Hand-over note after the visit to the disk-drive plant

The customer servo-writes 3.5-inch drives in a wall of writers. Operators load them now and bring in dust and static. He wants a linear-motor pick-and-place gantry to carry drives between a shuttle and the writers. We expect to sell ten a year.

**Work**
- Drives are to SFF-8301 (101.6 x 147 x 26.1 mm, 0.7 kg). Rate each tool for 1 kg.
- Working volume: 2,286 mm along the wall, 1,524 mm high, 203 mm into the writers. The racks can be set in height to suit us.
- 2 m/s along the wall, 1.5 m/s vertically, and one exchange every 10 s.
- During an exchange a writer may stand empty for 3 s at most.
- Writers sit up to 3 mm off sideways and in height. Each has a flat target to measure from. Drives must go in within 0.5 mm.

**Room**
- Class 100, with air flowing from ceiling to floor. No exhaust air may enter the room (the cell has an exhaust duct for it), and whatever touches a drive must lead static to earth.
- Space: 3,100 mm long, 600 mm deep with the tools drawn back, 2,850 mm high. The controls and their PC must fit inside it; only the stop station hangs outside the cell.
- The floor takes 300 kg per machine and M12 anchors.
- Supply: 230 V, 16 A, and clean dry air at 0.5 MPa through a 6 mm tube.

**Safety**
- The cell has interlocked doors. If power or air fails, or a door opens, nothing may fall and no drive may be dropped.

**Cost and shop**
- The build cost should stay under 45,000 euros.
- We are a small machine builder working in sheet metal, welding and milling. Our longest milling table takes 2.2 m, and the nickel bath takes pieces up to 1 m.

# The design

**What the exchange asks for**

A writer may stand empty for 3 s. With one tool, the finished drive must travel to the shuttle before a fresh one can come back. From the far end that is two runs of 2,286 mm at 1.5 s each and six tool strokes at 0.5 s, or 6 s. With two tools one above the other, the gap is one stroke back, a 110 mm step in Z and one stroke in: about 1.3 s. So the carriage has two tools, 110 mm apart.

Z accelerates at 8 m/s². X accelerates at 6 m/s², to spare the column's seams, and reaches 2 m/s in 0.33 s; only a stop brakes it at 8 m/s². The column with everything on it is about 103 kg, plus two drives of 1 kg. The Z carriage is about 17 kg, or 19 kg loaded.

**X below the drives**

An overhead beam would put the X rails, ball blocks and cable chain upstream of every drive in the falling air. I put X in a floor beam and stand a column on its saddle. Everything on X then sheds below the work.

The length adds up as 2,352 mm of stroke with overrun, a 360 mm saddle, two 20 mm bumpers and two 20 mm stop bars. That is 2,792 mm on a 2,800 mm base.

**A column the tools can pass through**

The Z track lies on the inner face of one tube, and the tools run fore and aft between it and a second tube. A single 76.2 x 127 mm tube with a 6.35 mm wall is the cheaper choice. But in a stop the loaded carriage pushes sideways with 19 kg x 8 m/s² = 152 N, and at cap height that bends the 2,174 mm tube by 3.4 mm. Tied by a cap to a 127 x 127 mm tube, the pair bends by 0.8 mm, counting the tubes only.

Both are stock tubes, which serves the cost. Their ends are bevelled 5 mm and welded right through the wall, because every X move reverses the load on these seams. The foot is skimmed square after welding. The column is then 18 + 2,174 + 12 = 2,204 mm long, 4 mm more than our table, so the cap overhangs the table's end; only the foot is cut.

**A base that no machine here can skim**

The base is an aluminium weldment: a 12 mm bottom plate, a 20 mm top plate, six ribs and three closed posts. In steel of these thicknesses the two plates alone would weigh 192 kg against 66 kg, and the machine would pass the 300 kg floor limit.

At 2.8 m it is too long for our table. Sending it out to be milled costs money on every machine. Instead a 2 mm seat of casting resin is moulded on the top plate against a granite master. Six dowels align the first rail, and the second is set from it. The weldments don't fit the nickel bath either, so they get a static-dissipative epoxy paint.

**Thrust on X and Z**

In a stop X needs 105 kg x 8 m/s² = 840 N of the motor's 1,000 N peak. In running it needs 105 kg x 6 m/s² = 630 N. Four ramps of 0.33 s in 10 s give 630 x √0.133 = 230 N continuous, against 400 N rated.

With the centre of mass taken 1.15 m above the rails, the overturning moment in a stop is 970 N·m. Blocks 300 mm apart see 1.6 kN each from it, besides the magnets' pull. Size 20 profile guides are chosen; their life at some 6 million runs a year is still to be worked out.

Z needs 19 x (9.8 + 8) = 338 N going up and 186 N standing, both under its 400 N rating. The same motor therefore serves both axes. Z runs on size 15 guides on a 2,166 mm milled bed, which our table takes.

Two hydraulic absorbers at each X end take 260 J. The worst run-in brings 210 J of motion and 28 J of thrust. Z has one 59 J absorber at each end for about 39 J.

**Holding Z without power**

A counterweight would add about 19 kg to X: 124 kg x 8 m/s² = 992 N, which leaves 1% of the peak thrust. I use a brake instead.

A spring turns a hardened eccentric shoe onto a 1 mm steel strip behind the Z bed, away from the rails' grease. A falling carriage drags the shoe tighter. Preloaded disc springs behind an anvil limit the squeeze to between 1,700 and 2,400 N. Oiled, two faces at a friction of 0.1 hold 2 x 0.1 x 1,700 = 340 N against 186 N. Air holds the shoe off, so losing air or the valve's supply sets it. To free a wedged shoe, Z first lifts 12 mm.

At every start the controller tests the brake: the motor pushes the empty carriage down by 100 N against the set shoe. That makes 167 + 100 = 267 N, and if the carriage keeps sliding, the machine stays off.

For work in the cell, Z is locked by a forged screw clamp, which comes with the machine. It goes on the free edge of the brake strip, close under the brake, before anyone reaches below the carriage. Its M12 screw at 12 N·m presses with about 5,000 N, so on oiled steel it holds 2 x 0.1 x 5,000 = 1,000 N against 186 N. It carries a red flag and must come off before the doors are shut: left on, it would hold the carriage in the brake's test, so that even a failed brake would pass, and then stand in the carriage's way.

**Reaching into the writers**

Servo drives for the two tool strokes would add two motors, two scales and two amplifiers. Only the end positions matter here, so each slide has a rodless 16 mm air cylinder beside a miniature rail. It gives 201 mm² x 0.5 MPa = 100 N. Small absorbers end the stroke and set the reach by 3 mm each way.

The grippers close by spring. At 60 N and a pad friction of 0.4, two pads hold 48 N against 18 N for a 1 kg drive accelerating upwards. Lips also reach under the drive. Open, they clear it by 2.7 mm a side. Fingers, bridge and slides are milled and nickel plated, so that they conduct, and leads earth the slides and fingers.

A laser distance sensor under the lower tool finds each writer's target, and X and Z correct for it.

**Controls, cables and air**

The PC stands in a base bay: 350 mm with its mounts, under 361 mm of clear height. The power box, air preparation and exhaust pump are also in or in front of the base. The amplifiers ride on the back of the left tube, which cools them, so the motor leads stay short.

Each chain carries seven lines: power, 24 V control, safe 24 V, signal, earth, air and exhaust. The carriage's exhaust returns to the pump and leaves by the cell's duct. The dump valve has its own hose to the duct.

A stop at once cuts the supply to the dump valve and to all valve coils on the carriage. The brake sets, and the grippers' springs hold their drives. The amplifiers stop X in 0.25 s and lose power after 0.4 s.

**Making ten a year**

Most flat and folded pieces are laser cut; blocks and precise seats are milled. Nothing needs a casting pattern or a die. Guides, motors, scales, cylinders, grippers and nearly all electrics are bought.

**Assembly and service**

The base is welded, drilled and painted, and then gets its resin seat. Rails and all but the left magnet segment go on. The finished saddle runs on from that bare end, and the last segment follows. The Z axis is built lying flat in the same way, then screwed to the column from inside the tube. The column is lifted by two M12 eyes and fixed with ten M8 screws and two dowels.

Each Y axis comes off whole with three screws. The power box opens to the front, and both chains snap open.

**Check against the brief**

- Working volume: met in length and height, as both tools reach every pocket over 2,286 x 1,524 mm. With 1,524 mm of Z travel they would share only 1,414 mm of height, so Z travels 1,524 + 110 = 1,634 mm. That is the price of stacking them. The bed's 2,166 mm still fit our table. For end writers 3 mm off outwards, the limit flags must go back 2 mm in their slots, as the switches now open 2 mm past the travel. The full 203 mm of depth needs racks that begin above the base, because its pump hoses stand about 70 mm further forward than the drawn-back tools.
- Payload of 1 kg a tool: to be tested. Thrust and grip suffice by the sums above, but the 60 N act 89 mm ahead of the gripper's jaws and load their slots with 5.3 N·m, to be compared with the maker's limit.
- Speeds: thrust suffices; 2 and 1.5 m/s are to be tested.
- Writer empty for 3 s: 1.3 s calculated. Exchange in 10 s: about 7.9 s from the far end, with X at 6 m/s². Valve delays are to be tested for both, as are the column's settling and the laser's search, which come on top.
- Placing within 0.5 mm: to be tested, as the column must settle first. Y has no measuring system, so it can't correct a writer that stands too far back.
- Size: met, at 2,800 mm long, about 2,660 mm high and under 500 mm deep, with the controls and the PC inside. The X chain's loop swings some 30 mm past the left end.
- Mass: 208 kg estimated, perhaps 233 kg with all fittings; to be weighed.
- Floor anchors: met, with eight 13.5 mm holes for M12 in the bottom plate.
- Class 100 and the static path: to be tested. The Z rails run beside the drives, and the upper slide above the lower drive; if they shed too much, they need suction.
- No exhaust air in the room: met in running and at a stop. The carriage's exhaust (some 12 l/min from the tool strokes, of the pump's 30) goes to the duct, and so does the dump valve's, by a 6 mm hose through the rear door of the middle post. A silencer would vent into that post, which is open to the room. The 3/2 shut-off valve still does so when closed: it needs its own hose to the duct, which isn't in the model yet. The dumping time has to be tested with the hose.
- Holding on loss of power or air: to be tested, with the brake oiled and dry. By calculation it holds 340 N against 186 N. X has no brake, so if the mains fail it can run on into its absorbers. They stop it in 28 mm with 210 J / 0.028 m = 7,500 N, nine times a normal stop. Whether column, blocks and grip stand this must be worked out before release; if not, X needs longer absorbers. Z's absorbers are not sized for a free fall. A failed brake could drop the carriage on someone below, so the screw clamp locks Z for work in the cell, and the controller tests the brake at every start.
- Supply: to be tested. Peak mechanical power is about 1.8 kW of the 3.7 kW available, before losses, and the filters and regulator take a little of the 0.5 MPa.
- Cost: not costed; the 45,000 euros stay open until quotes and our hours are added up. The air slides, stock tubes, resin seat and shared motor type serve it.
- Weak spots: the X absorbers have only about 8% in hand: 105 kg at 2 m/s bring 210 J, and the thrust 28 J. All that moves on X has to be weighed, and may come to 116 kg at most. With X at 8 m/s², the column's seams would see an estimated stress range of 36 MPa against a fatigue strength of about 40 MPa, still to be tested. A crack there could bring down the column, so X accelerates at 6 m/s² only, for 0.2 s more per exchange; a stop may still brake at 8 m/s². That gives about 36 x 6/8 = 27 MPa. Two runs every 10 s load the seams some 6 million times a year, so their strength has to be checked for all the years of use. Weld strengths hold for 2 million loadings: by the cube law, 27 MPa last 2 x (40/27)³ = 6.5 million, about a year. Unless the check shows more, the tubes need thicker walls or X a gentler ramp.

X's 6 m/s² and the brake test are controller settings, and the clamp, not in the model yet, comes in the machine's box. I hold back the release of the model that follows until the column's seams have been checked for all the years of use, and column, blocks and grip for a run into X's absorbers.

design.py (build123d, millimetres) builds the pieces and their assembly, and ends with product, the parts list, where each made piece names the folder of its shop programs. Its other words: bodies: what moves as one, the first standing still; joins: how the copies of a body hold; joints: a tree, each at 0 in the pose drawn; stops: copies that meet at the end of a range; loops: pins that close a linkage; couples: gears, screws, belts and cables; followers: pushed along until they touch; springs: their two ends; cables: drawn only; order: each copy with the way it comes from, and how far; show: about six seconds of the product at work; stands: false if it is held, hung or bolted down; mounted: what a wall, door or bench holds; yearly: how many are made in a year; spec: the ratings, loads, sizes and flows of such a product; drives: what moves each axis; tools: tool points with their payload; unit: two parts of one bought reducer or screw; tolerances: datums, sizes and fits that matter, by piece. Part 1 of 5:

FILE: design.py
"""Inverted-T pick-and-place robot for 3.5-inch disk drives: linear motors on X and Z, two air slides with grippers on Y."""

import cmath
import math
from collections import defaultdict
from itertools import accumulate

from build123d import *


# ---------------------------------------------------------------- patterns and frames

UP, DOWN, LEFT, RIGHT, FRONT, BACK = (0, 0, 1), (0, 0, -1), (-1, 0, 0), (1, 0, 0), (0, -1, 0), (0, 1, 0)
ON_BASE, HANGING = (Align.CENTER, Align.CENTER, Align.MIN), (Align.CENTER, Align.CENTER, Align.MAX)


def row(count, pitch, middle=0):
    return [middle + (k - (count - 1) / 2) * pitch for k in range(count)]


def pair(apart, middle=0):
    return row(2, apart, middle)


def grid(firsts, seconds):
    return [(a, b) for b in seconds for a in firsts]


def frame(origin, x_dir, z_dir):
    return Location(Plane(origin, x_dir, z_dir))


def on(way, level, points):
    """Seats on a face that looks along way. The points give the two other coordinates, in the order x, y, z."""
    axis = [abs(w) for w in way].index(1)
    return [frame((*p[:axis], level, *p[axis:]), BACK if axis == 0 else RIGHT, way) for p in points]


def within(parent, seats):
    return [parent * seat for seat in seats]


def raised(seats, height, turn=0):
    return [seat * Pos(0, 0, height) * Rot(0, 0, turn) for seat in seats]


def spot(place, x=0, y=0, z=0):
    return [round(c, 4) for c in (place * Pos(x, y, z)).position]


# ---------------------------------------------------------------- sizes

PITCH = {3: 0.5, 4: 0.7, 5: 0.8, 6: 1, 8: 1.25, 12: 1.75}
TAP_DRILL = {3: 2.5, 4: 3.3, 5: 4.2, 6: 5, 8: 6.8, 12: 10.2}
CLEARANCE = {3: 3.4, 4: 4.5, 5: 5.5, 6: 6.6, 8: 9}
COUNTERBORE = {3: 6.5, 4: 8, 5: 10, 8: 15}
CLINCH = {3: (4.2, 6.3, 1.5), 4: (5.4, 7.9, 2)}  # hole, body, height
FINE_PITCH, GLAND_PITCH, SENSOR_PITCH = 1, 1.5, 0.5  # barrels and studs of M8 to M12, of M16 and over, and of M5
SLIP, TIGHT = 0.02, 0.03  # a dowel (m6) is pressed into one piece and slips into the other
TOOTHED_WASHER = (4.3, 8, 0.5)  # DIN 6798 A

X_TRAVEL, Z_TRAVEL, Y_TRAVEL, JAW_TRAVEL, BRAKE_STROKE = 2286, 1634, 203, 5, 15  # Z: 1524, and 110 from tool to tool
OVERTRAVEL, TRIP = 5, 2  # past each end of the working travel: to the shock absorber, and to where the limit switch opens
ABSORBERS = {
    "X": dict(size=20, pitch=GLAND_PITCH, long=90, rod=6, stroke=30, joules=130),
    "Z": dict(size=20, pitch=GLAND_PITCH, long=85, rod=6, stroke=15, joules=59),
    "Y": dict(size=8, pitch=FINE_PITCH, long=45, rod=2.5, stroke=6, joules=3),
}
X_RUN_OUT, Z_RUN_OUT, ABSORBER_NUT = ABSORBERS["X"]["stroke"] - 2, ABSORBERS["Z"]["stroke"], (20, 24, 6)  # X lands on its bumpers, Z on the absorber's nose
X_STROKE, Z_STROKE = X_TRAVEL + 2 * (OVERTRAVEL + X_RUN_OUT), Z_TRAVEL + 2 * (OVERTRAVEL + Z_RUN_OUT)
X_POSE, Z_POSE = -145, -610  # from the middle of each travel

# Base: a stitch-welded ladder beam. No machine here is long enough to skim it, so the track's seat is cast on it
# in moulding epoxy against a granite master, which leaves it flat within 0.02 mm a metre whatever the welds did
BASE_L, BASE_H, BOTTOM_W, BOTTOM_T, TOP_W, TOP_T, TOP_Y, SEAT_T = 2800, 395, 260, 12, 280, 20, 10, 2
DECK = BASE_H - SEAT_T
BAY_H, BAY_DEPTH = DECK - TOP_T - BOTTOM_T, 250
RIB_T, RIB_X = 10, [side * x for side in (-1, 1) for x in row(3, 242, 722)]
TAB_W, TAB_H, TAB_Y, TAB_PLAY = 40, 8, pair(140), 0.6
STITCH_L, STITCH_LEG, STITCH_Y = 30, 6, row(3, 100)
END_POST_W, END_POST_X, MIDDLE_POST_W, POST_WALL, POST_R = 200, pair(2584), 320, 5, 7.5  # each post is a folded channel, shut by a welded wall
POST_WALL_X = END_POST_X[1] - END_POST_W / 2
ANCHOR_X, ANCHOR_D = [*pair(2320), *pair(1040)], 13.5  # M12 anchors, each beside a levelling screw
ANCHORS, JACKS = on(UP, BOTTOM_T, grid(ANCHOR_X, pair(200))), on(UP, BOTTOM_T, grid(ANCHOR_X, pair(140)))
SIGHT_W, SIGHT_H, SIGHT_Z = 128, 104, 93
PANEL_W, PANEL_H, PANEL_AT, PANEL_HOLES, PANEL_OPENING = 224, 186, (9, 247), grid(pair(198), pair(164)), (204, 166, 25)
DOOR_W, DOOR_H, DOOR_Z, DOOR_HOLES, DOOR_OPENING = 250, 290, 180, grid(pair(230), pair(270)), (210, 250, 20)
POST_PORTS = on(LEFT, -MIDDLE_POST_W / 2, [(95, 150), (95, 260)]) + on(RIGHT, MIDDLE_POST_W / 2, [(95, 150), (95, 260), (95, 300), (-90, 185)])
FRAME_EARTH = on(RIGHT, MIDDLE_POST_W / 2, [(95, 205)])

# Both linear-motor tracks share one section: x along the track, y across it, z out of its bed
TRACK_Y, TRACK_W, RAIL_Y, RAIL_PITCH = -26, 178, pair(120), 60
EDGE = TRACK_W / 2
GUIDE_20 = dict(w=20, h=17.5, hole=6, bore=9.5, seat=9, wide=44, high=30, under=4.6, long=77.5, steel=50.5, holes=grid(pair(36), pair(32)), screw=5, deep=6)
GUIDE_15 = dict(w=15, h=15, hole=4.5, bore=7.5, seat=9.7, wide=34, high=28, under=4.3, long=61.4, steel=39.4, holes=grid(pair(26), pair(26)), screw=4, deep=5)
GUIDE_12 = dict(w=12, h=8, hole=3.5, bore=6, seat=3.5, wide=27, high=13, under=3, long=45.4, steel=32.4, holes=grid(pair(20), pair(20)), screw=3, deep=3.5)
SEGMENT_L, YOKE_W, YOKE_T, YOKE_HOLES = 672, 74, 6, grid(row(7, 96), pair(62))
POLE_PITCH, MAGNET_L, MAGNET_W, MAGNET_T, AIR_GAP = 24, 20, 52, 4.2, 0.8
TOOTH_PITCH, TOOTH_W, CORE_W, BACK_IRON, COIL_W, COIL_TOP = 20, 8, 50, 9, 70, 40  # six teeth to five poles
COIL_FACE, COIL_TEETH, COIL_HOLES = YOKE_T + MAGNET_T + AIR_GAP, 12, grid(row(4, 60), pair(32))
SCALE_Y, SCALE_W, SCALE_T = -81, 8, 0.3
HEAD_L, HEAD_HOLES, HEAD_MOUNT_HOLES = 44, grid(pair(30), [13]), grid(pair(30), [39])
STOP_T, STOP_H, STOP_SEAT, BUMPER_D, BUMPER_L, BUMPER_Z = 20, 50, 12, 20, 20, 38
SWITCH_D, SWITCH_L, SWITCH_GAP, SWITCH_REACH, FLAG_T, FLAG_SETTING = 12, 38, 1.5, 30, 2, 4
SWITCH_BRACKET_W, SWITCH_BRACKET_T, SWITCH_FOOT, SWITCH_NOSE, SWITCH_RELIEF, SWITCH_HOLES = 34, 12, 9, 43, 6, grid(pair(22), [0])

# X axis
X_TRACK, TOP = Pos(0, TRACK_Y, BASE_H), Pos(0, TRACK_Y, DECK)
X_RAIL_L, X_RAIL_HOLES, X_SEGMENTS = 2740, row(46, RAIL_PITCH), row(4, SEGMENT_L)
DATUM_PINS = grid(row(6, 520), [RAIL_Y[0] + GUIDE_20["w"] / 2 + 3])  # in place of a milled shoulder
SADDLE_L, SADDLE_UNDER, SADDLE_TOP, X_BLOCKS, X_HEAD = 360, GUIDE_20["high"], 60, grid(pair(300), RAIL_Y), 75
EAR_X, EAR_W, EAR_FRONT, EAR_REAR, INSIDE_R = pair(358), SWITCH_BRACKET_W, -99, -81, 6.5  # they take the limit switches, and the foot's front screws
SADDLE = X_TRACK * Pos(X_POSE, 0, 0)
X_COIL_POCKET, X_COIL_SCREWS = (-172, 140, -37.5, 37.5), on(UP, SADDLE_TOP, COIL_HOLES)
X_BLOCK_SCREWS = on(UP, SADDLE_TOP, [(x + a, y + b) for x, y in X_BLOCKS for a, b in GUIDE_20["holes"]])
MOTOR_WAY, SENSOR_WAY, WAY_D, POCKET_R = (-155, 0), (-94, -38), 24, 9
SENSOR_PORT, SENSOR_PORT_D = on(FRONT, -EDGE, [(-90, 47)]), 14
X_ABSORBERS = [seat for way in (LEFT, RIGHT) for seat in on(way, way[0] * SADDLE_L / 2, grid(RAIL_Y, [44]))]
X_ABSORBER_OUT = BUMPER_L + X_RUN_OUT - ABSORBERS["X"]["stroke"]
X_ABSORBER_THREAD = ABSORBERS["X"]["long"] - X_ABSORBER_OUT + 3
X_STOP, X_STOP_W = (X_STROKE + SADDLE_L + STOP_T) / 2 + BUMPER_L, 182
X_STOP_SCREWS, X_STOP_PINS, X_BUMPERS, X_FLAG_Z, X_FLAG_W = [*pair(146), *pair(20)], pair(100), pair(56), pair(12, 16), 24
X_SWITCHES, X_FLAG_TIP = on(FRONT, EAR_FRONT, grid(EAR_X, [50])), X_STOP - X_TRAVEL / 2 - EAR_X[1] - TRIP
CABLE_SLOT_X, CABLE_SLOT = 245, (36, 60, 8)

# Column: two stock tubes, 5 x 5 and 3 x 5 inches with 1/4 inch walls, between a foot and a cap, in the saddle's frame
FOOT_L, FOOT_T, CAP_T, TUBE_L, TUBE_DEPTH, TUBE_WALL, TUBE_R, TUBE_Y = 430, 18, 12, 2174, 127, 6.35, 9.5, -14
LEFT_TUBE_W, LEFT_TUBE_X, RIGHT_TUBE_W, RIGHT_TUBE_FACE = 127, -140, 76.2, 130
WELD_BEVEL = 5  # at 45 degrees round both ends of each tube; the weld fills the groove
RIGHT_TUBE_X, LIFTING_EYES = RIGHT_TUBE_FACE + RIGHT_TUBE_W / 2, grid([-40], pair(120))  # threads for two M12 eyes
FOOT = SADDLE * Pos(0, 0, SADDLE_TOP)
LEFT_TUBE, RIGHT_TUBE = FOOT * Pos(LEFT_TUBE_X, TUBE_Y, FOOT_T), FOOT * Pos(RIGHT_TUBE_X, TUBE_Y, FOOT_T)
FOOT_SCREWS, FOOT_PINS = grid(row(3, 52, -6), pair(144)) + grid(pair(300), [78]) + grid(EAR_X, [(EAR_FRONT + EAR_REAR) / 2]), [(-32, -55), (20, 55)]
FOOT_WINDOW = (-176, -84, *pair(100, TUBE_Y))
LEAD_PORTS = on(FRONT, -TUBE_DEPTH / 2, grid([38], [38, 2122]))

# Z axis: its bed is screwed to the inner face of the right tube, with room for a weld bead at each end
Z_BED_T, Z_RAIL_L, Z_RAIL_HOLES, Z_SEGMENTS = 15, 2080, row(35, RAIL_PITCH), row(3, SEGMENT_L)
Z_BED_L = TUBE_L - 8  # the magnets end 55 short of each stop bar, still past the coil's reach
Z_TRACK = FOOT * frame((RIGHT_TUBE_FACE - Z_BED_T, 0, FOOT_T + TUBE_L / 2), UP, LEFT)
SHOULDER_Y, SHOULDER_W, SHOULDER_H = RAIL_Y[0] + GUIDE_15["w"] / 2, 8, 2
Z_BED_HOLES, ACCESS_D = grid(row(5, 480), pair(36)), 16
Z_BED_REAR = EDGE - 1.5  # set back, so that the brake's cover runs past it
Z_BED_SCREWS = [(y - TUBE_Y, x + TUBE_L / 2) for x, y in Z_BED_HOLES]
CARRIAGE_L, CARRIAGE_R, CARRIAGE_UNDER, CARRIAGE_TOP, Z_BLOCKS, Z_HEAD = 320, 3, GUIDE_15["high"], 50, grid(pair(250), RAIL_Y), 25
CARRIAGE = Z_TRACK * Pos(Z_POSE, 0, 0)
Z_COIL_POCKET, Z_COIL_SCREWS = (-148, 148, -40, 40), on(UP, CARRIAGE_TOP, COIL_HOLES)
Z_BLOCK_SCREWS = on(UP, CARRIAGE_TOP, [(x + a, y + b) for x, y in Z_BLOCKS for a, b in GUIDE_15["holes"]])
MOTOR_LEAD_X, MOTOR_LEAD_W, ENCODER_LEAD_X, ENCODER_LEAD_W = -26, 12, -42, 6  # open channels, into which the leads are laid with their plugs on
MOTOR_CHANNEL, ENCODER_CHANNEL = (*pair(MOTOR_LEAD_W, MOTOR_LEAD_X), 0, EDGE), (*pair(ENCODER_LEAD_W, ENCODER_LEAD_X), -EDGE, EDGE)
Z_STOP, Z_STOP_W, Z_STOP_SCREWS, Z_STOP_PINS, Z_SWITCH_Z = (Z_BED_L - STOP_T) / 2, 174, pair(60), pair(130), 19
Z_PIN_DEPTH = 11  # blind, so that the dowels are shut in
Z_HOLE_POSITION = 0.3  # of the bed's threads over its whole length: the screws have 0.5 of play in the rails
Z_ABSORBER_Z, Z_ABSORBER_OUT = 37, (Z_BED_L - Z_STROKE - CARRIAGE_L) / 2 - STOP_T
Z_FLAG_X, Z_FLAG_Z, Z_FLAG_W, Z_FLAG_HOLES = 146, 38, 20, pair(12)
Z_FLAG_TIP = Z_STOP - SWITCH_REACH - Z_TRAVEL / 2 - TRIP - Z_FLAG_X

# Brake: a falling carriage drags an eccentric shoe into a thin steel strip, and the strip onto the anvil. The shoe turns on to its
# stop pin and lifts the anvil 0.45 off its shoulder, so preloaded disc springs set the squeeze, 1700 to 2400 N, whatever the wear.
# It wedges from a friction of 0.08, and holds 340 N or more oiled and about 800 N dry, against 190 N of loaded carriage
BRAKE_X, BRAKE_COVER_T = -110, 4
BRAKE = CARRIAGE * frame((BRAKE_X, EDGE + BRAKE_COVER_T, 0), RIGHT, FRONT)  # x up the track, y out of the bed, z toward the carriage
STRIP_L, STRIP_T, STRIP_IN, STRIP_OUT = 1790, 1, 51, 112  # on the back of the bed, away from the rails' grease
STRIP_HOLES = grid(row(15, 2 * RAIL_PITCH, -90), [58])
BRAKE_L, BRAKE_T, BRAKE_R, BRAKE_LOW, BRAKE_HIGH, BRAKE_FLOOR, BRAKE_LINE = 96, 37, 3, -50, 49, -21, -13
BRAKE_SLOT, BRAKE_CHAMBER, CHAMBER_R = (*pair(BRAKE_L), -18, -10), (-23, 26, -18, 38.5), 4.5
BRAKE_SCREWS, BRAKE_PINS, BRAKE_COVER_HOLES = grid(pair(80), [43]), grid(pair(62), [41.5]), grid(pair(76), [10])
BRAKE_PIN_D, BRAKE_PIN_L, BRAKE_PIN_PRESSED = 5, 20, 10
SHOE_R, SHOE_THROW, SHOE_HEEL, SHOE_HUB, SHOE_TAIL, TAIL_W, SHOE_ARM, SHOE_PLAY = 26, 2, -16, 11, 24.5, 10, 18, 0.2
SHOE_T = -BRAKE_FLOOR - 2 * SHOE_PLAY  # floor and cover keep the shoe within the sensor's range
PIVOT, PIVOT_D, PIVOT_L, NEEDLE_D, NEEDLE_L, PIN_DEPTH = (0, SHOE_R - Z_BED_T), 10, 36, 14, 15, 11.5  # HK1015 needle bearing, pressed in
BRAKE_COVER_LOW = PIVOT[1] - 1.5 * PIVOT_D
SHOE_SET, SHOE_FREE, STOP_PIN_D, STOP_PIN_ARM = 25, 17.2, 8, 15  # degrees from where it touches the strip
STOP_PIN = spot(Pos(*PIVOT) * Rot(0, 0, SHOE_SET), SHOE_HUB + STOP_PIN_D / 2, -STOP_PIN_ARM)[:2]
PUSH_LINE, PLUNGER_D, PLUNGER_TIP, BRAKE_THREAD, SPRING_SEAT = (PIVOT[1] + SHOE_ARM, BRAKE_LINE), 5, -8.5, 16, 2
SPRING_D, SPRING_WIRE, SPRING_COILS, SPRING_FREE, SPRING_FITTED = 9.5, 1, 14, 45, 27
SPRING_THREAD = 15  # tapped only for the set screw and the tap's lead: the spring works in a plain bore
BRAKE_SENSOR, BRAKE_SENSOR_D, BRAKE_SENSOR_L = on(DOWN, -BRAKE_T, [(14.5, PUSH_LINE[0])]), 5, 30  # it sees the tail only while the shoe is clear
SENSOR_SETBACK = 0.1  # its face lies under the chamber's floor, where the shoe can't rub it
ANVIL_GAP, ANVIL_D, ANVIL_PLAY, ANVIL_CHAMFER, ANVIL_HEAD, ANVIL_SHOULDER, PLUG_D, PLUG_L = 0.4, 14, 0.1, 0.5, (18.2, 4), -22, 20, 12
ANVIL_NOSE, ANVIL_BORE = -Z_BED_T - STRIP_T - ANVIL_GAP - ANVIL_SHOULDER, on(FRONT, BRAKE_LOW, [(-SHOE_THROW, BRAKE_LINE)])
DISCS_D, DISCS_BORE, DISCS_FREE, DISCS_FITTED = 18, 9.2, 12, 11  # DIN 2093 A18, five nested pairs

# Y slides: x = 0 is the middle of the drive, z = 0 the beam's floor
TOOL_LEVELS, TOOL_OUT, TOOL_Y = (-92, 18), 70, -4
TOOLS = [CARRIAGE * frame((level, TOOL_Y, CARRIAGE_TOP + TOOL_OUT), DOWN, RIGHT) for level in TOOL_LEVELS]
BEAM_L, BEAM_LEFT, BEAM_FLOOR, BEAM_RIB, BEAM_SEAT, BEAM_SHOULDER = 320, -30, 8, 40, 24, 1.5
BEAM_SCREW_Y, BEAM_PIN_Y, BEAM_SCREW_Z, BEAM_SCREW_SEAT = [-80, 48, 62], [-62, 76], 6, 5.5
BEAM_SCREWS = on(LEFT, BEAM_RIB, [(y - TOOL_Y, BEAM_SCREW_Z) for y in BEAM_SCREW_Y])  # from the open side, so that a slide comes off whole
Y_RAIL_X, Y_RAIL_HOLES, Y_BLOCKS = 54, row(13, 25), pair(50, Y_TRAVEL / 2)
SLIDE_Z = BEAM_SEAT + GUIDE_12["high"]
SLIDER_W, SLIDER_L, BARREL_D, CYLINDER_X, SLIDER_HOLES = 35, 57, 17.6, 15, grid(pair(19), pair(35))
CYLINDER_STROKE, CYLINDER_STUD = 210, 15  # the absorbers end the travel short of its caps, and set it by 3 mm each way
CYLINDER_Z, CYLINDER_END = SLIDE_Z - SLIDER_W / 2, (CYLINDER_STROKE + SLIDER_L) / 2 + 13
DOG_X, DOG_L, DOG_H, DOG_T, DOG_HOLES = -11, 30, 23, 12, pair(16)
LUG_SIDES, LUG_H, LUG_T, LUG_HOLES = (-22, 35), 34, 8, [DOG_X, 28]
LUG_SCREWS = on(DOWN, -BEAM_FLOOR, grid(LUG_HOLES, pair(2 * CYLINDER_END + LUG_T)))
THROTTLES, THROTTLE_HOLES, REEDS = grid([-24.5], [-116, -50]), pair(34), grid([37], pair(Y_TRAVEL))
LASER_AT, LASER_W, LASER_L, LASER_H, LASER_DROP, LASER_HOLES = (10, -125), 50, 65, 20, 14, [(-15, -10), (15, 25)]
SLIDE_T, SLIDE_PAD, SLIDE_LEFT, SLIDE_RIGHT, SLIDE_REAR, SLIDE_EARTH = 7, 20, -19, 68, 150, (DOG_X, 45)
SLIDE_BLOCK_HOLES = [(Y_RAIL_X + a, y + b) for y in Y_BLOCKS for a, b in GUIDE_12["holes"]]
SLIDE_SLIDER_HOLES = [(CYLINDER_X + a, Y_TRAVEL / 2 + b) for a, b in SLIDER_HOLES]
SLIDE_DOG_HOLES = [(DOG_X, Y_TRAVEL / 2 + b) for b in DOG_HOLES]

# End effectors: z = 0 is the gripper's underside. The pads take an SFF-8301 3.5-inch drive by its sides
GRIPPER_W, GRIPPER_H, GRIPPER_FRONT, GRIPPER_REAR, GRIPPER_SEAT, DRIVE_W = 84, 30, -22, 28, 5, 101.6
GRIPPER_HOLES, GRIPPER_PINS, BRIDGE_HOLES = grid(pair(60), [10]), grid(pair(30), [18]), grid([0], [0, 20])
GRIPPER_PIN_DEPTH, GRIPPER_SLOT_L = 7, 5  # one dowel locates the gripper in a hole, the other clocks it in a slot
JAW_FACE, PINION_D, JAW_HOLES = -32, 8, grid([20.5, 30.5], [GRIPPER_H / 2])
PADS_SHUT, PAD_T, PAD_L, PAD_H, PAD_AT, LEAD_IN = 100, 1.5, 122, 25, (-121, 15.5), 30  # every ramp that meets the drive has this angle
SLOPE = math.tan(math.radians(LEAD_IN))
FINGER_IN, FINGER_T, FINGER_UNDER, FINGER_H, FINGER_ROOT, FINGER_HEEL, FINGER_TIP = PADS_SHUT / 2 + PAD_T, 8, -2, 40, 16, 10, -190
LIP_W, LIP_TOP, LIP_LAND, RAMP_R, RAMP_END = 3, 1, 0.5, 5, -54
RAMP_FOOT = (FINGER_IN - RAMP_R - 0.3, LIP_TOP - (RAMP_R + 0.3 - LIP_LAND) * SLOPE)
BUFFER_D, BUFFER_L, BUFFER_AT = 10, 10, (39.5, PAD_AT[1])  # they push the drive home, 3 mm ahead of the sensor
BRIDGE_T, SPINE_W, CROSSBAR_L, CROSSBAR_W, CROSSBAR_RAMP, EYE_Y, EYE_HOLES = 10, 28, 100, 12, 4, -42, pair(10)

# Service plate behind the carriage
SERVICE_T, SERVICE_PLATE, SERVICE_WINDOW = 5, (-26, 205, 78, 180), (10, 66, 104, 138)
SERVICE_BACK = CARRIAGE_UNDER - SERVICE_T
SERVICE_SCREWS, SERVICE_EARTH = grid([6, 60, 100, 150], [84]), (76, 168)
COUPLINGS, COUPLING_D, COUPLING_L, COUPLING_EAR = [Pos(22, 145, CARRIAGE_UNDER), Pos(5, 162, CARRIAGE_UNDER) * Rot(0, 0, 180)], 15, 48, on(UP, 3, [(-19, -12)])  # motor, encoder
MANIFOLD_AT, MANIFOLD_HOLES = (116, 136), grid([0], pair(62))
BOARD_AT, BOARD_L, BOARD_W, BOARD_T, BOARD_HOLES, BOARD_HOLE_D, STANDOFF_L = (174, 136), 58, 80, 1.6, grid(pair(50), pair(72)), 3.2, 12
TRUNK_SOCKET, VALVE_SOCKET, SAFE_SOCKET, SENSOR_SOCKETS = (0, 7), (0, 33), (23, 23.5), grid(row(4, 12), [-16, -27])

# Energy chains: pins given as x + z j, in the plane y = CHAIN_Y
LINK_PITCH, LINK_H, LINK_W, LINK_CHEEK, LINK_PIN, LINK_BEND, CHAIN_Y = 50, 28, 60, 2.4, 8, 42, 106
END_L, END_FLOOR, END_SCREW, END_SCREWS_APART = 45, 3, 32, 28
CHAINS = {
    "X": dict(links=32, fixed=complex(-80, DECK + LINK_H / 2), heading=180, moving=complex(-200, 535), way=1, curl=-11 / 1000, ends=("base", "column")),
    "Z": dict(links=24, fixed=complex(-265, 1680), heading=90, moving=complex(-72, 1065), way=1j, curl=0, ends=("column", "carriage")),
}
X_CHAIN_SCREWS = grid([CHAINS["X"]["fixed"].real + END_SCREW], pair(END_SCREWS_APART, CHAIN_Y - TRACK_Y))
Z_CHAIN_SCREWS = grid([CHAINS["Z"]["moving"].imag - END_SCREW - CARRIAGE.position.Z], pair(END_SCREWS_APART, CHAIN_Y - TRACK_Y))

# Thin sheet: every bend has an inside radius of one thickness
SHEET, PLATE = 1.5, 3
X_CHAIN_BRACKET = frame((CHAINS["X"]["moving"].real + END_SCREW, TRACK_Y + EDGE, CHAINS["X"]["moving"].imag + LINK_H / 2 + PLATE), FRONT, DOWN)
X_BRACKET_NUTS, X_BRACKET_SCREWS = on(DOWN, 0, grid(pair(END_SCREWS_APART, TRACK_Y + EDGE - CHAIN_Y), [0])), on(LEFT, -PLATE, grid(pair(16), [88]))
TUBE_BACK, Z_BRACKET_ARM = TRACK_Y + TUBE_Y + TUBE_DEPTH / 2, 22
Z_CHAIN_BRACKET = frame((CHAINS["Z"]["fixed"].real - LINK_H / 2, TUBE_BACK, CHAINS["Z"]["fixed"].imag - END_SCREW - Z_BRACKET_ARM), RIGHT, BACK)
Z_BRACKET_NUTS, Z_BRACKET_SCREWS = on(LEFT, -PLATE, grid([-Z_BRACKET_ARM], pair(END_SCREWS_APART, CHAIN_Y - TUBE_BACK))), on(UP, PLATE, grid([-24], pair(50)))
FILTER_BRACKET = frame((25, -60, BOTTOM_T), FRONT, UP)
FILTER_HOLES = grid(pair(40), [138])
FILTER_SCREWS, FILTER_FOOT_SCREWS = on(LEFT, -PLATE, FILTER_HOLES), on(UP, PLATE, grid([-30], pair(44)))
DUMP_HOLES = grid([0], pair(40, 70))
ENTRY_L, ENTRY_W, GROMMET_D, BULKHEAD_D, SOCKET_D = 56, 20, 20, 12, 16

# Cases of a tray and a cover: x along the tray, z out of its floor
AMP_CASE = dict(l=884, w=124, h=122, lip=24, screws=row(5, 185))
PUMP_CASE = dict(l=250, w=206, h=182, lip=100, screws=pair(200))
CASE_LAP, CASE_HOLE = 22, 3.8  # the holes have play for two bends
AMP_COVER_EARTH = on(UP, 0, [(-385, -20)])  # a stud in each cover over mains
AMP = LEFT_TUBE * frame((0, TUBE_DEPTH / 2, 549), UP, BACK)
PUMP = frame((285, -103, 40), BACK, UP)
AMP_UNITS = {"Terminal block": (40, [-342], 3), "Servo amplifier": (190, [-137, 93], 5), "Motion controller": (170, [313], 5)}  # length, places, sockets
AMP_UNIT_Y, AMP_UNIT_W, AMP_UNIT_H, AMP_EAR, AMP_WAY, AMP_WAY_D = -22, 64, 60, 14, (-282, -22), 44
SOCKET_H, PLUG_H, PLUG_W = 10, 24, 24  # 25 mm stay free between the plugs and the cover
AMP_UNIT_SCREWS = [(end, AMP_UNIT_Y) for long, places, _ in AMP_UNITS.values() for x in places for end in pair(long + AMP_EAR, x)]
AMP_SCREWS, AMP_EARTH = grid(row(4, 270), [42]), (-395, 0)
AMP_TOP_ENTRY = raised(on(RIGHT, AMP_CASE["l"] / 2, [(20, CHAIN_Y - TUBE_BACK)]), 0, 90)
AMP_TAB = (2 * SHEET - AMP_CASE["l"] / 2, -386, 117)  # from, to, height: it keeps the side entry on the tray when the cover comes off
AMP_SIDE_ENTRY = raised(on(BACK, AMP_CASE["w"] / 2 - SHEET, [(-412, CHAIN_Y - TUBE_BACK)]), 0, 90)
PUMP_AT, PUMP_HOLES, PUMP_MOUNTS = (45, 0), grid(pair(90), pair(56)), [-2, 103]
VALVE_BLOCK, VALVE_BLOCK_HOLES = on(LEFT, -PUMP_CASE["l"] / 2, [(-42, 80)])[0], grid(pair(60), [0])
PUMP_BULKHEADS, PUMP_VENTS = on(LEFT, -PUMP_CASE["l"] / 2, [(-12, 24), (-70, 24)]), on(LEFT, -PUMP_CASE["l"] / 2, grid(row(5, 20, -22), [146]))
PUMP_ENTRY, PUMP_OUTLET = on(RIGHT, PUMP_CASE["l"] / 2, [(20, 60)]), on(RIGHT, PUMP_CASE["l"] / 2, [(-60, 110)])  # to the cell's exhaust duct
MOUNT_D, MOUNT_H, MOUNTS_APART, SKID_T, SKID_SCREWS = 20, 20, 160, 8, grid([128, 150], [0])

# Power box, wired on the bench and open to the front: x across, y up, z out of its rear wall
POWER_W, POWER_H, POWER_DEPTH, POWER_LIP, POWER_RETURN = 236, 143, 150, 12, 18
POWER = frame((318, 28, 298.5), RIGHT, FRONT)
POWER_COVER = POWER * frame((0, 0, POWER_DEPTH), RIGHT, DOWN)
POWER_SCREWS, POWER_VENTS = grid(pair(215), pair(100)), grid([*row(3, 10, -46), *row(3, 10, 46)], [55])
POWER_EARTH, POWER_COVER_EARTH = on(LEFT, POWER_W / 2, [(-52, 112)]), on(FRONT, POWER_H / 2, [(60, 30)])
ROCKERS, ROCKER_CUT = on(DOWN, 0, grid([-79, -15], [-47.5])), (22, 30)
REAR_ROW = -55
MAINS_ENTRY, CONTROL_ENTRY, STOP_SOCKET, MAINS_INLET = on(DOWN, 0, grid([-72, -6, 46, 86], [REAR_ROW]))
DIN_RAIL, DIN_L, DIN_HOLES, DIN_H = Pos(0, 3, SHEET), 200, grid(pair(170), [0]), 86  # EN 60715 top-hat rail, 35 x 7.5
DIN_UNITS = {"Mains filter": (40, [78]), "Power supply": (40, [28]), "Safety relay": (22, [-12]), "Contactor": (36, [-43, -80])}  # width, places
HANGER = frame((POWER.position.X, POWER.position.Y, DECK - TOP_T), FRONT, DOWN)
HANGER_SCREWS, HANGER_BOX_SCREWS = on(UP, PLATE, grid([-18], row(3, 70))), on(LEFT, -PLATE, grid(pair(140), [24, 48]))
HANGER_NUTS = within(POWER.inverse() * HANGER, on(RIGHT, SHEET, [tuple(seat.position)[1:] for seat in HANGER_BOX_SCREWS]))
# The stop and reset station lies behind the base on its lead; in the cell it hangs outside the door, whose switches plug into it
STATION, STATION_SIZE, STATION_BUTTONS = Pos(340, 270, 0), (70, 110, 55), grid([0], pair(50))

# PC case: four channels and two flat sides
PC_W, PC_DEPTH, PC_H, PC_LIP, PC_EDGE = 220, 340, 322, 20, 11
PC = Pos(-361, -55, BOTTOM_T + SKID_T + MOUNT_H)
PC_FLOOR, PC_LID = PC * frame((0, 0, 0), BACK, UP), PC * frame((0, 0, PC_H), BACK, DOWN)
PC_FRONT, PC_REAR = PC * frame((0, -PC_DEPTH / 2, PC_H / 2), UP, BACK), PC * frame((0, PC_DEPTH / 2, PC_H / 2), UP, FRONT)
PC_UPRIGHT_NUTS, PC_LEVEL_NUTS, PC_MOUNTS, PC_BUTTON = row(3, 127), pair(230), [-45, 110], (-100, -25)
PC_SIDE_HOLES = grid(pair(PC_DEPTH - 2 * PC_EDGE), PC_UPRIGHT_NUTS) + grid(PC_LEVEL_NUTS, pair(PC_H - 2 * PC_EDGE))
FAN_X, FAN_W, FAN_BORE, FAN_HOLES = -67, 120, 114, grid(pair(105), pair(105))  # standard 120 mm fan
MAINBOARD_X, MAINBOARD_HOLES, IO_Y = 82, [(74.84, 78.74), (51.98, -78.74), *grid([-80.1], pair(157.48))], -8.2  # Mini-ITX holes C, F, H and J
DISK_X, DISK_HOLES = -70, grid(pair(76.6), pair(61.72))  # SFF-8201 2.5-inch drive
PSU_X, PSU_HOLES = 105, grid(pair(51.5), pair(113))  # SFX supply
SKIDS = [Pos((case * Pos(x, 0, -MOUNT_H - SKID_T)).position) for case, mounts in ((PC_FLOOR, PC_MOUNTS), (PUMP, PUMP_MOUNTS)) for x in mounts]

# Air panel
MIDDLE_POST = Pos(0, 0, BOTTOM_T)
MIDDLE_FRONT, MIDDLE_BACK = (MIDDLE_POST * frame((0, y, BAY_H / 2), UP, BACK) for y in (-BAY_DEPTH / 2, BAY_DEPTH / 2 - POST_WALL))
PANEL, DOOR = MIDDLE_POST * on(FRONT, -BAY_DEPTH / 2, [PANEL_AT])[0], MIDDLE_POST * on(BACK, BAY_DEPTH / 2, [(0, DOOR_Z)])[0]
GAUGES = {"Supply gauge": (63, [(-63, 35)]), "Line gauge": (42, [(-2, -52)]), "Vacuum gauge": (42, [(58, -52)])}  # case, places
REGULATOR_AT, REGULATOR_NECK, MONITOR_AT, MONITOR_CUT, TOGGLE_AT, INLET_AT = (-62, -48), 30, (49, 43), (62, 36), (61, -4), (-70, 40)
DOOR_FITTINGS = [INLET_AT, (25, 92)]  # the second leads the dump valve's exhaust to the cell's exhaust duct


# ---------------------------------------------------------------- features

def patch(x0, x1, y0, y1, radius=0, mode=Mode.ADD):
    """A rectangle in the open sketch, given by its sides."""
    with Locations(((x0 + x1) / 2, (y0 + y1) / 2)):
        if radius:
            RectangleRounded(x1 - x0, y1 - y0, radius, mode=mode)
        else:
            Rectangle(x1 - x0, y1 - y0, mode=mode)


def pierce(points, d):
    with Locations(*points):
        Circle(d / 2, mode=Mode.SUBTRACT)


def slot(points, d, setting, turn=0):
    with Locations(*points):
        SlotOverall(d + setting, d, rotation=turn, mode=Mode.SUBTRACT)


def pad(x0, x1, y0, y1, z0, z1, radius=0, mode=Mode.ADD):
    with BuildSketch(Plane.XY.offset(z0), mode=Mode.PRIVATE) as outline:
        patch(x0, x1, y0, y1, radius)
    extrude(outline.sketch, amount=z1 - z0, mode=mode)


def pocket(*sides, radius=0):
    pad(*sides, radius=radius, mode=Mode.SUBTRACT)


def boss(seats, d, height):
    with Locations(*seats):
        Cylinder(d / 2, height, align=ON_BASE)


def disc(d, z0, z1):
    boss([Pos(0, 0, z0)], d, z1 - z0)


def hexagon(across, z0, z1, mode=Mode.ADD):
    with BuildSketch(Plane.XY.offset(z0), mode=Mode.PRIVATE) as outline:
        RegularPolygon(across / 2, 6, major_radius=False)
    extrude(outline.sketch, amount=z1 - z0, mode=mode)


def drilled(seats, d, depth):
    with Locations(*seats):
        Cylinder(d / 2, depth, align=HANGING, mode=Mode.SUBTRACT)


def tapped(seats, size, depth, through=False, pitch=None):
    """A blind thread is drilled three pitches deeper."""
    drilled(seats, size, depth)
    if not through:
        drilled(seats, size - pitch if pitch else TAP_DRILL[size], depth + 3 * (pitch or PITCH[size]))


def counterbored(seats, size, seat_depth, depth):
    drilled(seats, COUNTERBORE[size], seat_depth)
    drilled(seats, CLEARANCE[size], depth)


def window(seats, w, h, radius, depth):
    with BuildSketch(*[Plane(seat) for seat in seats], mode=Mode.PRIVATE) as outline:
        patch(*pair(w), *pair(h), radius)
    extrude(outline.sketch.faces(), amount=-depth, mode=Mode.SUBTRACT)


def cable_entry(seats):
    window(seats, ENTRY_L, ENTRY_W, 6, SHEET)


def flange(turn, out, span, height, t, inside=None):
    """A wall bent up from a sheet that lies on z = 0. Its outer face stands at out, in the direction turn."""
    bend = (inside or t) + t
    with BuildSketch(Plane.XZ.rotated((0, 0, turn)), mode=Mode.PRIVATE) as section:
        with Locations((out - bend, bend)):
            Circle(bend)
            Circle(bend - t, mode=Mode.SUBTRACT)
        patch(out - bend, out, 0, bend, mode=Mode.INTERSECT)
        patch(out - t, out, bend, height)
    extrude(section.sketch, amount=span / 2, both=True)


def channel(length, width, height, span, t=SHEET, inside=SHEET):
    pad(*pair(length), *pair(width - 2 * (inside + t)), 0, t)
    for turn in (90, -90):
        flange(turn, width / 2, span, height, t, inside)


def angle(width, foot, height):
    pad(-foot, -2 * PLATE, *pair(width), 0, PLATE)
    flange(0, 0, width, height, PLATE)


def inside_walls(width, places, z):
    """Seats on the inner faces of a channel's two walls."""
    return on(FRONT, width / 2 - SHEET, grid(places, [z])) + on(BACK, SHEET - width / 2, grid(places, [z]))


def case_nuts(case):
    return inside_walls(case["w"] - 2 * SHEET, case["screws"], case["lip"] - CASE_LAP / 2)


def pc_nuts(places):
    return inside_walls(PC_W - 2 * SHEET, places, PC_EDGE)


def cover_place(case):
    return frame((0, 0, case["h"]), RIGHT, DOWN)


def tray(case):
    """A floor with two low lips and two full end walls."""
    length, width, flat = case["l"], case["w"] - 2 * SHEET, case["l"] - 4 * SHEET
    channel(flat, width, case["lip"], flat)
    for turn in (0, 180):
        flange(turn, length / 2, width - 4 * SHEET, 4 * SHEET, SHEET)
        with BuildSketch(Plane.YZ.rotated((0, 0, turn)).offset(length / 2), mode=Mode.PRIVATE) as wall:
            patch(*pair(width - 1), 3 * SHEET, case["h"] - SHEET - 0.3, 1)
        extrude(wall.sketch, amount=-SHEET)
    drilled(case_nuts(case), CLINCH[3][0], SHEET)


def cover(case):
    channel(case["l"], case["w"], case["h"] - case["lip"] + CASE_LAP, case["l"])
    drilled(within(cover_place(case), raised(case_nuts(case), -SHEET)), CASE_HOLE, SHEET)


def pc_channel(length, span, nuts):
    channel(length, PC_W - 2 * SHEET, PC_LIP, span)
    drilled(pc_nuts(nuts), CLINCH[3][0], SHEET)


def around(centre, points):
    return [(centre[0] + x, centre[1] + y) for x, y in points]


def yoke_holes(segments):
    return [hole for x in segments for hole in around((x, 0), YOKE_HOLES)]


# ---------------------------------------------------------------- base

def make_bottom_plate():
    with BuildPart() as plate:
        with BuildSketch():
            RectangleRounded(BASE_L, BOTTOM_W, 3)
            with Locations(*grid(RIB_X, TAB_Y)):
                Rectangle(RIB_T + TAB_PLAY, TAB_W + TAB_PLAY, mode=Mode.SUBTRACT)
        extrude(amount=BOTTOM_T)
        drilled(ANCHORS, ANCHOR_D, BOTTOM_T)
        tapped(JACKS, 12, BOTTOM_T, through=True)
        tapped([seat for skid in SKIDS for seat in within(skid, on(UP, 0, SKID_SCREWS))], 6, BOTTOM_T, through=True)
        tapped(within(FILTER_BRACKET, raised(FILTER_FOOT_SCREWS, -PLATE)), 5, BOTTOM_T, through=True)
    return plate.part


def make_top_plate():
    with BuildPart() as plate:
        with BuildSketch():
            patch(*pair(BASE_L), *pair(TOP_W, TOP_Y - TRACK_Y), 3)
            with Locations((CABLE_SLOT_X, CHAIN_Y - TRACK_Y)):
                RectangleRounded(*CABLE_SLOT, mode=Mode.SUBTRACT)
        extrude(amount=-TOP_T)
        tapped(on(UP, 0, grid(X_RAIL_HOLES, RAIL_Y)), 5, 15.5)
        tapped(on(UP, 0, yoke_holes(X_SEGMENTS) + X_CHAIN_SCREWS), 4, 12)
        tapped(on(UP, 0, grid(pair(2 * X_STOP), X_STOP_SCREWS)), 8, TOP_T, through=True)
        drilled(on(UP, 0, DATUM_PINS + grid(pair(2 * X_STOP), X_STOP_PINS)), 6, 12 - SEAT_T)
        tapped(within(TOP.inverse() * HANGER, raised(HANGER_SCREWS, -PLATE)), 5, 12)
    return plate.part


def make_track_seat():
    with BuildPart() as seat:
        with BuildSketch():
            Rectangle(2 * X_STOP + STOP_T, X_STOP_W)
            for size, holes in ((5, grid(X_RAIL_HOLES, RAIL_Y)), (4, yoke_holes(X_SEGMENTS)), (8, grid(pair(2 * X_STOP), X_STOP_SCREWS))):
                pierce(holes, CLEARANCE[size])
            pierce(DATUM_PINS + grid(pair(2 * X_STOP), X_STOP_PINS), CLEARANCE[6])
        extrude(amount=-SEAT_T)
    return seat.part


def make_weld_stitch():
    """A fillet bead in the corner between z = 0 and x = 0."""
    with BuildPart() as stitch:
        with BuildSketch(Plane.XY):
            patch(0, STITCH_LEG, *pair(STITCH_L))
        with BuildSketch(Plane.XY.offset(STITCH_LEG)):
            patch(0, STITCH_LEG / 6, *pair(STITCH_L - STITCH_LEG))
        loft()
    return stitch.part


def make_rib():
    with BuildPart() as rib:
        with BuildSketch():
            patch(*pair(BAY_DEPTH), 0, BAY_H)
            for y in TAB_Y:
                patch(*pair(TAB_W, y), -TAB_H, 0)
        extrude(amount=RIB_T)
    return rib.part


def box_section(w, h, wall, radius):
    RectangleRounded(w, h, radius)
    RectangleRounded(w - 2 * wall, h - 2 * wall, radius - wall, mode=Mode.SUBTRACT)


def make_end_post():
    with BuildPart() as post:
        channel(BAY_H, BAY_DEPTH, END_POST_W, BAY_H, POST_WALL, POST_R)
        drilled(on(BACK, BAY_DEPTH / 2, [(0, END_POST_W / 2)]), 10, POST_WALL)  # vent for welding, in the rear leg
    return post.part


def make_end_post_wall():
    with BuildPart() as wall:
        Box(BAY_H, BAY_DEPTH - 2 * POST_WALL, POST_WALL, align=ON_BASE)
    return wall.part


def lid_opening(seat, opening, holes):
    window([seat], *opening, POST_WALL)
    tapped(within(seat, on(UP, 0, holes)), 4, POST_WALL, through=True)


def make_middle_post():
    upright = MIDDLE_FRONT.inverse() * MIDDLE_POST
    with BuildPart() as post:
        channel(BAY_H, MIDDLE_POST_W, BAY_DEPTH, BAY_H, POST_WALL, POST_R)
        window(within(upright, on(FRONT, -BAY_DEPTH / 2, [(0, SIGHT_Z)])), SIGHT_W, SIGHT_H, 6, POST_WALL)
        lid_opening(MIDDLE_FRONT.inverse() * PANEL, PANEL_OPENING, PANEL_HOLES)
        drilled(within(upright, POST_PORTS), GROMMET_D, POST_WALL)
        tapped(within(upright, FRAME_EARTH), 4, POST_WALL, through=True)
    return post.part


def make_middle_post_wall():
    with BuildPart() as wall:
        Box(BAY_H, MIDDLE_POST_W - 2 * POST_WALL, POST_WALL, align=ON_BASE)
        lid_opening(MIDDLE_BACK.inverse() * DOOR, DOOR_OPENING, DOOR_HOLES)
    return wall.part


def make_gauge_panel():
    with BuildPart() as panel:
        with BuildSketch():
            RectangleRounded(PANEL_W, PANEL_H, 4)
            pierce(PANEL_HOLES, CLEARANCE[4])
            for case, places in GAUGES.values():
                pierce(places, case + 0.5)
            pierce([REGULATOR_AT], REGULATOR_NECK + 0.5)
            pierce([TOGGLE_AT], BULKHEAD_D + 0.5)
            with Locations(MONITOR_AT):
                RectangleRounded(MONITOR_CUT[0] + 0.2, MONITOR_CUT[1] + 0.2, 1, mode=Mode.SUBTRACT)
        extrude(amount=PLATE)
    return panel.part


def make_post_door():
    with BuildPart() as door:
        with BuildSketch():
            RectangleRounded(DOOR_W, DOOR_H, 4)
            pierce(DOOR_HOLES, CLEARANCE[4])
            pierce(DOOR_FITTINGS, BULKHEAD_D + 0.5)
        extrude(amount=PLATE)
    return door.part


def make_filter_bracket():
    with BuildPart() as bracket:
        angle(70, 45, 152)
        drilled(FILTER_SCREWS + on(RIGHT, 0, DUMP_HOLES), CLEARANCE[4], PLATE)
        drilled(FILTER_FOOT_SCREWS, CLEARANCE[5], PLATE)
    return bracket.part


# ---------------------------------------------------------------- cases

def make_case_skid():
    with BuildPart() as skid:
        with BuildSketch():
            patch(-95, 162, -20, 20, 4)
        extrude(amount=SKID_T)
        drilled(on(UP, SKID_T, SKID_SCREWS), CLEARANCE[6], SKID_T)
        tapped(on(UP, SKID_T, grid(pair(MOUNTS_APART), [0])), 6, SKID_T, through=True)
    return skid.part


def make_pc_front():
    with BuildPart() as front:
        pc_channel(PC_H, PC_H, PC_UPRIGHT_NUTS)
        drilled(on(UP, SHEET, [(FAN_X, 0)]), FAN_BORE, SHEET)
        drilled(on(UP, SHEET, around((FAN_X, 0), FAN_HOLES)), CLEARANCE[4], SHEET)
    return front.part


def make_pc_rear():
    with BuildPart() as rear:
        pc_channel(PC_H, PC_H, PC_UPRIGHT_NUTS)
        window(on(UP, SHEET, [(32 - PC_H / 2, IO_Y)]), 44.45, 158.75, 1, SHEET)  # ATX I/O aperture
        window(on(UP, SHEET, [(PSU_X, 0)]), 50, 100, 4, SHEET)
        window(on(UP, SHEET, grid(row(10, 12, -15), pair(80))), 5, 70, 2, SHEET)
        drilled(on(UP, SHEET, around((PSU_X, 0), PSU_HOLES)), CLEARANCE[3], SHEET)
    return rear.part


def make_pc_floor():
    with BuildPart() as floor:
        pc_channel(PC_DEPTH - 2 * SHEET - 1, PC_DEPTH - 2 * PC_LIP - 2, PC_LEVEL_NUTS)
        drilled(on(UP, SHEET, grid(PC_MOUNTS, pair(MOUNTS_APART))), CLEARANCE[6], SHEET)
        drilled(on(UP, SHEET, around((MAINBOARD_X, 0), MAINBOARD_HOLES)), CLINCH[3][0], SHEET)
        drilled(on(UP, SHEET, around((DISK_X, 0), DISK_HOLES)), CLEARANCE[3], SHEET)
    return floor.part


def make_pc_lid():
    with BuildPart() as lid:
        pc_channel(PC_DEPTH - 2 * SHEET - 1, PC_DEPTH - 2 * PC_LIP - 2, PC_LEVEL_NUTS)
        drilled(on(UP, SHEET, [PC_BUTTON]), BULKHEAD_D + 0.5, SHEET)
    return lid.part


def make_pc_side():
    with BuildPart() as side:
        with BuildSketch():
            RectangleRounded(PC_DEPTH, PC_H, 2)
            pierce(PC_SIDE_HOLES, CASE_HOLE)
        extrude(amount=SHEET)
    return side.part


def make_power_tray():
    """The rear wall with both sides, whose front edges turn in. Its two lips hold the cover's legs shut."""
    deep, flat, span = POWER_DEPTH - SHEET, POWER_W - 4 * SHEET, POWER_H - 4 * SHEET
    with BuildPart() as box:
        pad(*pair(flat), *pair(span), 0, SHEET)
        for turn in (0, 180):
            flange(turn, POWER_W / 2, span, deep / 2, SHEET)
        mirror(about=Plane.XY.offset(deep / 2))
        pocket(*pair(POWER_W - 2 * POWER_RETURN), *pair(span), deep - SHEET, deep)
        channel(flat, POWER_H + 2 * SHEET + 0.6, POWER_LIP, flat)
        drilled(on(UP, deep, POWER_SCREWS), CLINCH[3][0], SHEET)
        drilled(HANGER_NUTS + within(DIN_RAIL, on(UP, 0, DIN_HOLES)), CLINCH[4][0], SHEET)
        drilled(raised(POWER_EARTH, SHEET), 4, SHEET)
        cable_entry([MAINS_ENTRY, CONTROL_ENTRY])
        drilled([MAINS_INLET, STOP_SOCKET], SOCKET_D + 0.2, SHEET)
        window(on(LEFT, -POWER_W / 2, POWER_VENTS) + on(RIGHT, POWER_W / 2, POWER_VENTS), 4, 70, 1.5, SHEET)  # low and high in both sides
    return box.part


def make_power_cover():
    with BuildPart() as lid:
        channel(POWER_W, POWER_H, POWER_DEPTH - 4, POWER_W)
        drilled(on(UP, SHEET, POWER_SCREWS), CASE_HOLE, SHEET)
        window(ROCKERS, ROCKER_CUT[0] + 0.2, ROCKER_CUT[1] + 0.2, 0, SHEET)
        drilled(raised(POWER_COVER_EARTH, SHEET), 4, SHEET)
    return lid.part


def make_power_hanger():
    with BuildPart() as hanger:
        angle(200, 30, 60)
        drilled(HANGER_SCREWS, CLEARANCE[5], PLATE)
        drilled(HANGER_BOX_SCREWS, CLEARANCE[4], PLATE)
    return hanger.part


def make_pump_tray():
    with BuildPart() as box:
        tray(PUMP_CASE)
        drilled(on(UP, SHEET, grid(PUMP_MOUNTS, pair(MOUNTS_APART))), CLEARANCE[6], SHEET)
        drilled(on(UP, SHEET, around(PUMP_AT, PUMP_HOLES)) + within(VALVE_BLOCK, on(UP, 0, VALVE_BLOCK_HOLES)), CLEARANCE[4], SHEET)
        drilled(PUMP_BULKHEADS + PUMP_OUTLET, BULKHEAD_D + 0.5, SHEET)
        drilled(PUMP_VENTS, 7, SHEET)
        cable_entry(PUMP_ENTRY)
    return box.part


def make_pump_cover():
    with BuildPart() as lid:
        cover(PUMP_CASE)
    return lid.part


def make_amplifier_tray():
    with BuildPart() as box:
        tray(AMP_CASE)
        drilled(on(UP, SHEET, [*AMP_SCREWS, *AMP_UNIT_SCREWS, AMP_EARTH]), CLEARANCE[4], SHEET)
        drilled(on(UP, SHEET, [AMP_WAY]), AMP_WAY_D + 4, SHEET)
        pad(*AMP_TAB[:2], AMP_CASE["w"] / 2 - 2 * SHEET, AMP_CASE["w"] / 2 - SHEET, AMP_CASE["lip"], AMP_TAB[2])
        cable_entry(AMP_TOP_ENTRY + AMP_SIDE_ENTRY)
    return box.part

def make_amplifier_cover():
    with BuildPart() as lid:
        cover(AMP_CASE)
        pocket(-AMP_CASE["l"] / 2, AMP_TAB[1] - 8, -AMP_CASE["w"] / 2, 0, AMP_CASE["h"] - AMP_TAB[2] + 5, AMP_CASE["h"])
        drilled(raised(AMP_COVER_EARTH, SHEET), 4, SHEET)
    return lid.part


# ---------------------------------------------------------------- X axis and column

def eared_plate(length, ears_apart, z0, z1):
    """A plate as wide as the track, with an ear at each front corner."""
    with BuildSketch(Plane.XY.offset(z0), mode=Mode.PRIVATE) as outline:
        Rectangle(length, TRACK_W)
        for x in EAR_X:
            patch(*sorted((x - math.copysign(EAR_W / 2, x), math.copysign(ears_apart / 2, x))), EAR_FRONT, EAR_REAR)
        hollow = [corner for corner in outline.vertices() if abs(corner.X) < ears_apart / 2 and EAR_FRONT < corner.Y < 0]
        sharp = [corner for corner in outline.vertices() if corner not in hollow]
        fillet(hollow, INSIDE_R)
        fillet([outline.vertices().sort_by_distance(corner)[0] for corner in sharp], 2)
    extrude(outline.sketch, amount=z1 - z0)


def make_saddle():
    with BuildPart() as saddle:
        eared_plate(SADDLE_L, 2 * EAR_X[1] + EAR_W, SADDLE_UNDER, SADDLE_TOP)
        tapped(X_ABSORBERS, ABSORBERS["X"]["size"], X_ABSORBER_THREAD, pitch=GLAND_PITCH)
        pocket(*X_COIL_POCKET, SADDLE_UNDER, COIL_TOP, radius=POCKET_R)
        counterbored(X_BLOCK_SCREWS, 5, 10, SADDLE_TOP)
        counterbored(X_COIL_SCREWS, 5, 6, SADDLE_TOP)
        tapped(on(UP, SADDLE_TOP, FOOT_SCREWS), 8, 15)
        drilled(on(UP, SADDLE_TOP, FOOT_PINS), 8, 14)
        drilled(on(UP, SADDLE_TOP, [MOTOR_WAY, SENSOR_WAY]), WAY_D, SADDLE_TOP)
        drilled(SENSOR_PORT, SENSOR_PORT_D, EDGE + SENSOR_WAY[1])
        tapped([seat for switch in X_SWITCHES for seat in within(switch, on(UP, 0, SWITCH_HOLES))], 4, 10)
        tapped(on(FRONT, -EDGE, around((X_HEAD, 0), HEAD_MOUNT_HOLES)), 4, 9)
    return saddle.part


def stop_bar(width, screws, pins):
    pad(*pair(STOP_T), *pair(width), 0, STOP_H, 1)
    counterbored(on(UP, STOP_H, grid([0], screws)), 8, STOP_SEAT, STOP_H)
    drilled(on(DOWN, 0, grid([0], pins)), 6 + SLIP, 10)


def make_x_stop_bar():
    with BuildPart() as bar:
        stop_bar(X_STOP_W, X_STOP_SCREWS, X_STOP_PINS)
        tapped(on(RIGHT, STOP_T / 2, grid(X_BUMPERS, [BUMPER_Z])), 6, STOP_T, through=True)
        tapped(on(FRONT, -X_STOP_W / 2, grid([0], X_FLAG_Z)), 4, 8)
    return bar.part


def make_z_stop_bar():
    with BuildPart() as bar:
        stop_bar(Z_STOP_W, Z_STOP_SCREWS, Z_STOP_PINS)
        tapped(on(RIGHT, STOP_T / 2, [(0, Z_ABSORBER_Z)]), ABSORBERS["Z"]["size"], STOP_T, through=True)
        tapped(on(FRONT, -Z_STOP_W / 2, [(0, Z_SWITCH_Z + x) for x, _ in SWITCH_HOLES]), 4, 10)
    return bar.part


def make_switch_bracket():
    with BuildPart() as bracket:
        with BuildSketch():
            patch(*pair(SWITCH_BRACKET_W), -SWITCH_NOSE, SWITCH_FOOT, 3)
        extrude(amount=SWITCH_BRACKET_T)
        pocket(*pair(SWITCH_BRACKET_W), -SWITCH_NOSE, -SWITCH_FOOT, 0, SWITCH_RELIEF)
        drilled(on(UP, SWITCH_BRACKET_T, SWITCH_HOLES), CLEARANCE[4], SWITCH_BRACKET_T)
        tapped(on(UP, SWITCH_BRACKET_T, [(0, -SWITCH_REACH)]), SWITCH_D, SWITCH_BRACKET_T, through=True)  # M12 x 1 barrel, IEC 60947-5-2
    return bracket.part


def make_x_flag():
    with BuildPart() as flag:
        with BuildSketch():
            patch(-STOP_T / 2, X_FLAG_TIP, *pair(X_FLAG_W), 2)
            slot(grid([0], pair(X_FLAG_Z[1] - X_FLAG_Z[0])), CLEARANCE[4], FLAG_SETTING)
        extrude(amount=FLAG_T)
    return flag.part


def make_z_flag():
    with BuildPart() as flag:
        with BuildSketch():
            patch(-13, 13, Z_SWITCH_Z - Z_FLAG_Z - Z_FLAG_W / 2, 8, 2)
            patch(-13, Z_FLAG_TIP, *pair(Z_FLAG_W, Z_SWITCH_Z - Z_FLAG_Z), 2)
            slot(grid(Z_FLAG_HOLES, [0]), CLEARANCE[3], FLAG_SETTING)
        extrude(amount=FLAG_T)
    return flag.part


def make_head_mount():
    with BuildPart() as mount:
        with BuildSketch():
            patch(-25, 25, 5, 47, 3)
            pierce(HEAD_HOLES, CLEARANCE[3])
            slot(HEAD_MOUNT_HOLES, CLEARANCE[4], 1.5, turn=90)  # they set the head's ride height
        extrude(amount=PLATE)
    return mount.part


def make_column_foot():
    with BuildPart() as foot:
        eared_plate(FOOT_L, FOOT_L, 0, FOOT_T)
        pocket(*FOOT_WINDOW, 0, FOOT_T, radius=POCKET_R)
        drilled(on(UP, FOOT_T, FOOT_SCREWS), CLEARANCE[8], FOOT_T)
        drilled(on(UP, FOOT_T, FOOT_PINS), 8 + SLIP, FOOT_T)
        tapped(within(FOOT.inverse() * X_CHAIN_BRACKET, raised(X_BRACKET_SCREWS, -PLATE)), 4, 9)
    return foot.part


def end_rims(tube):
    return [edge for end in tube.faces().filter_by(Axis.Z) for edge in end.outer_wire().edges()]
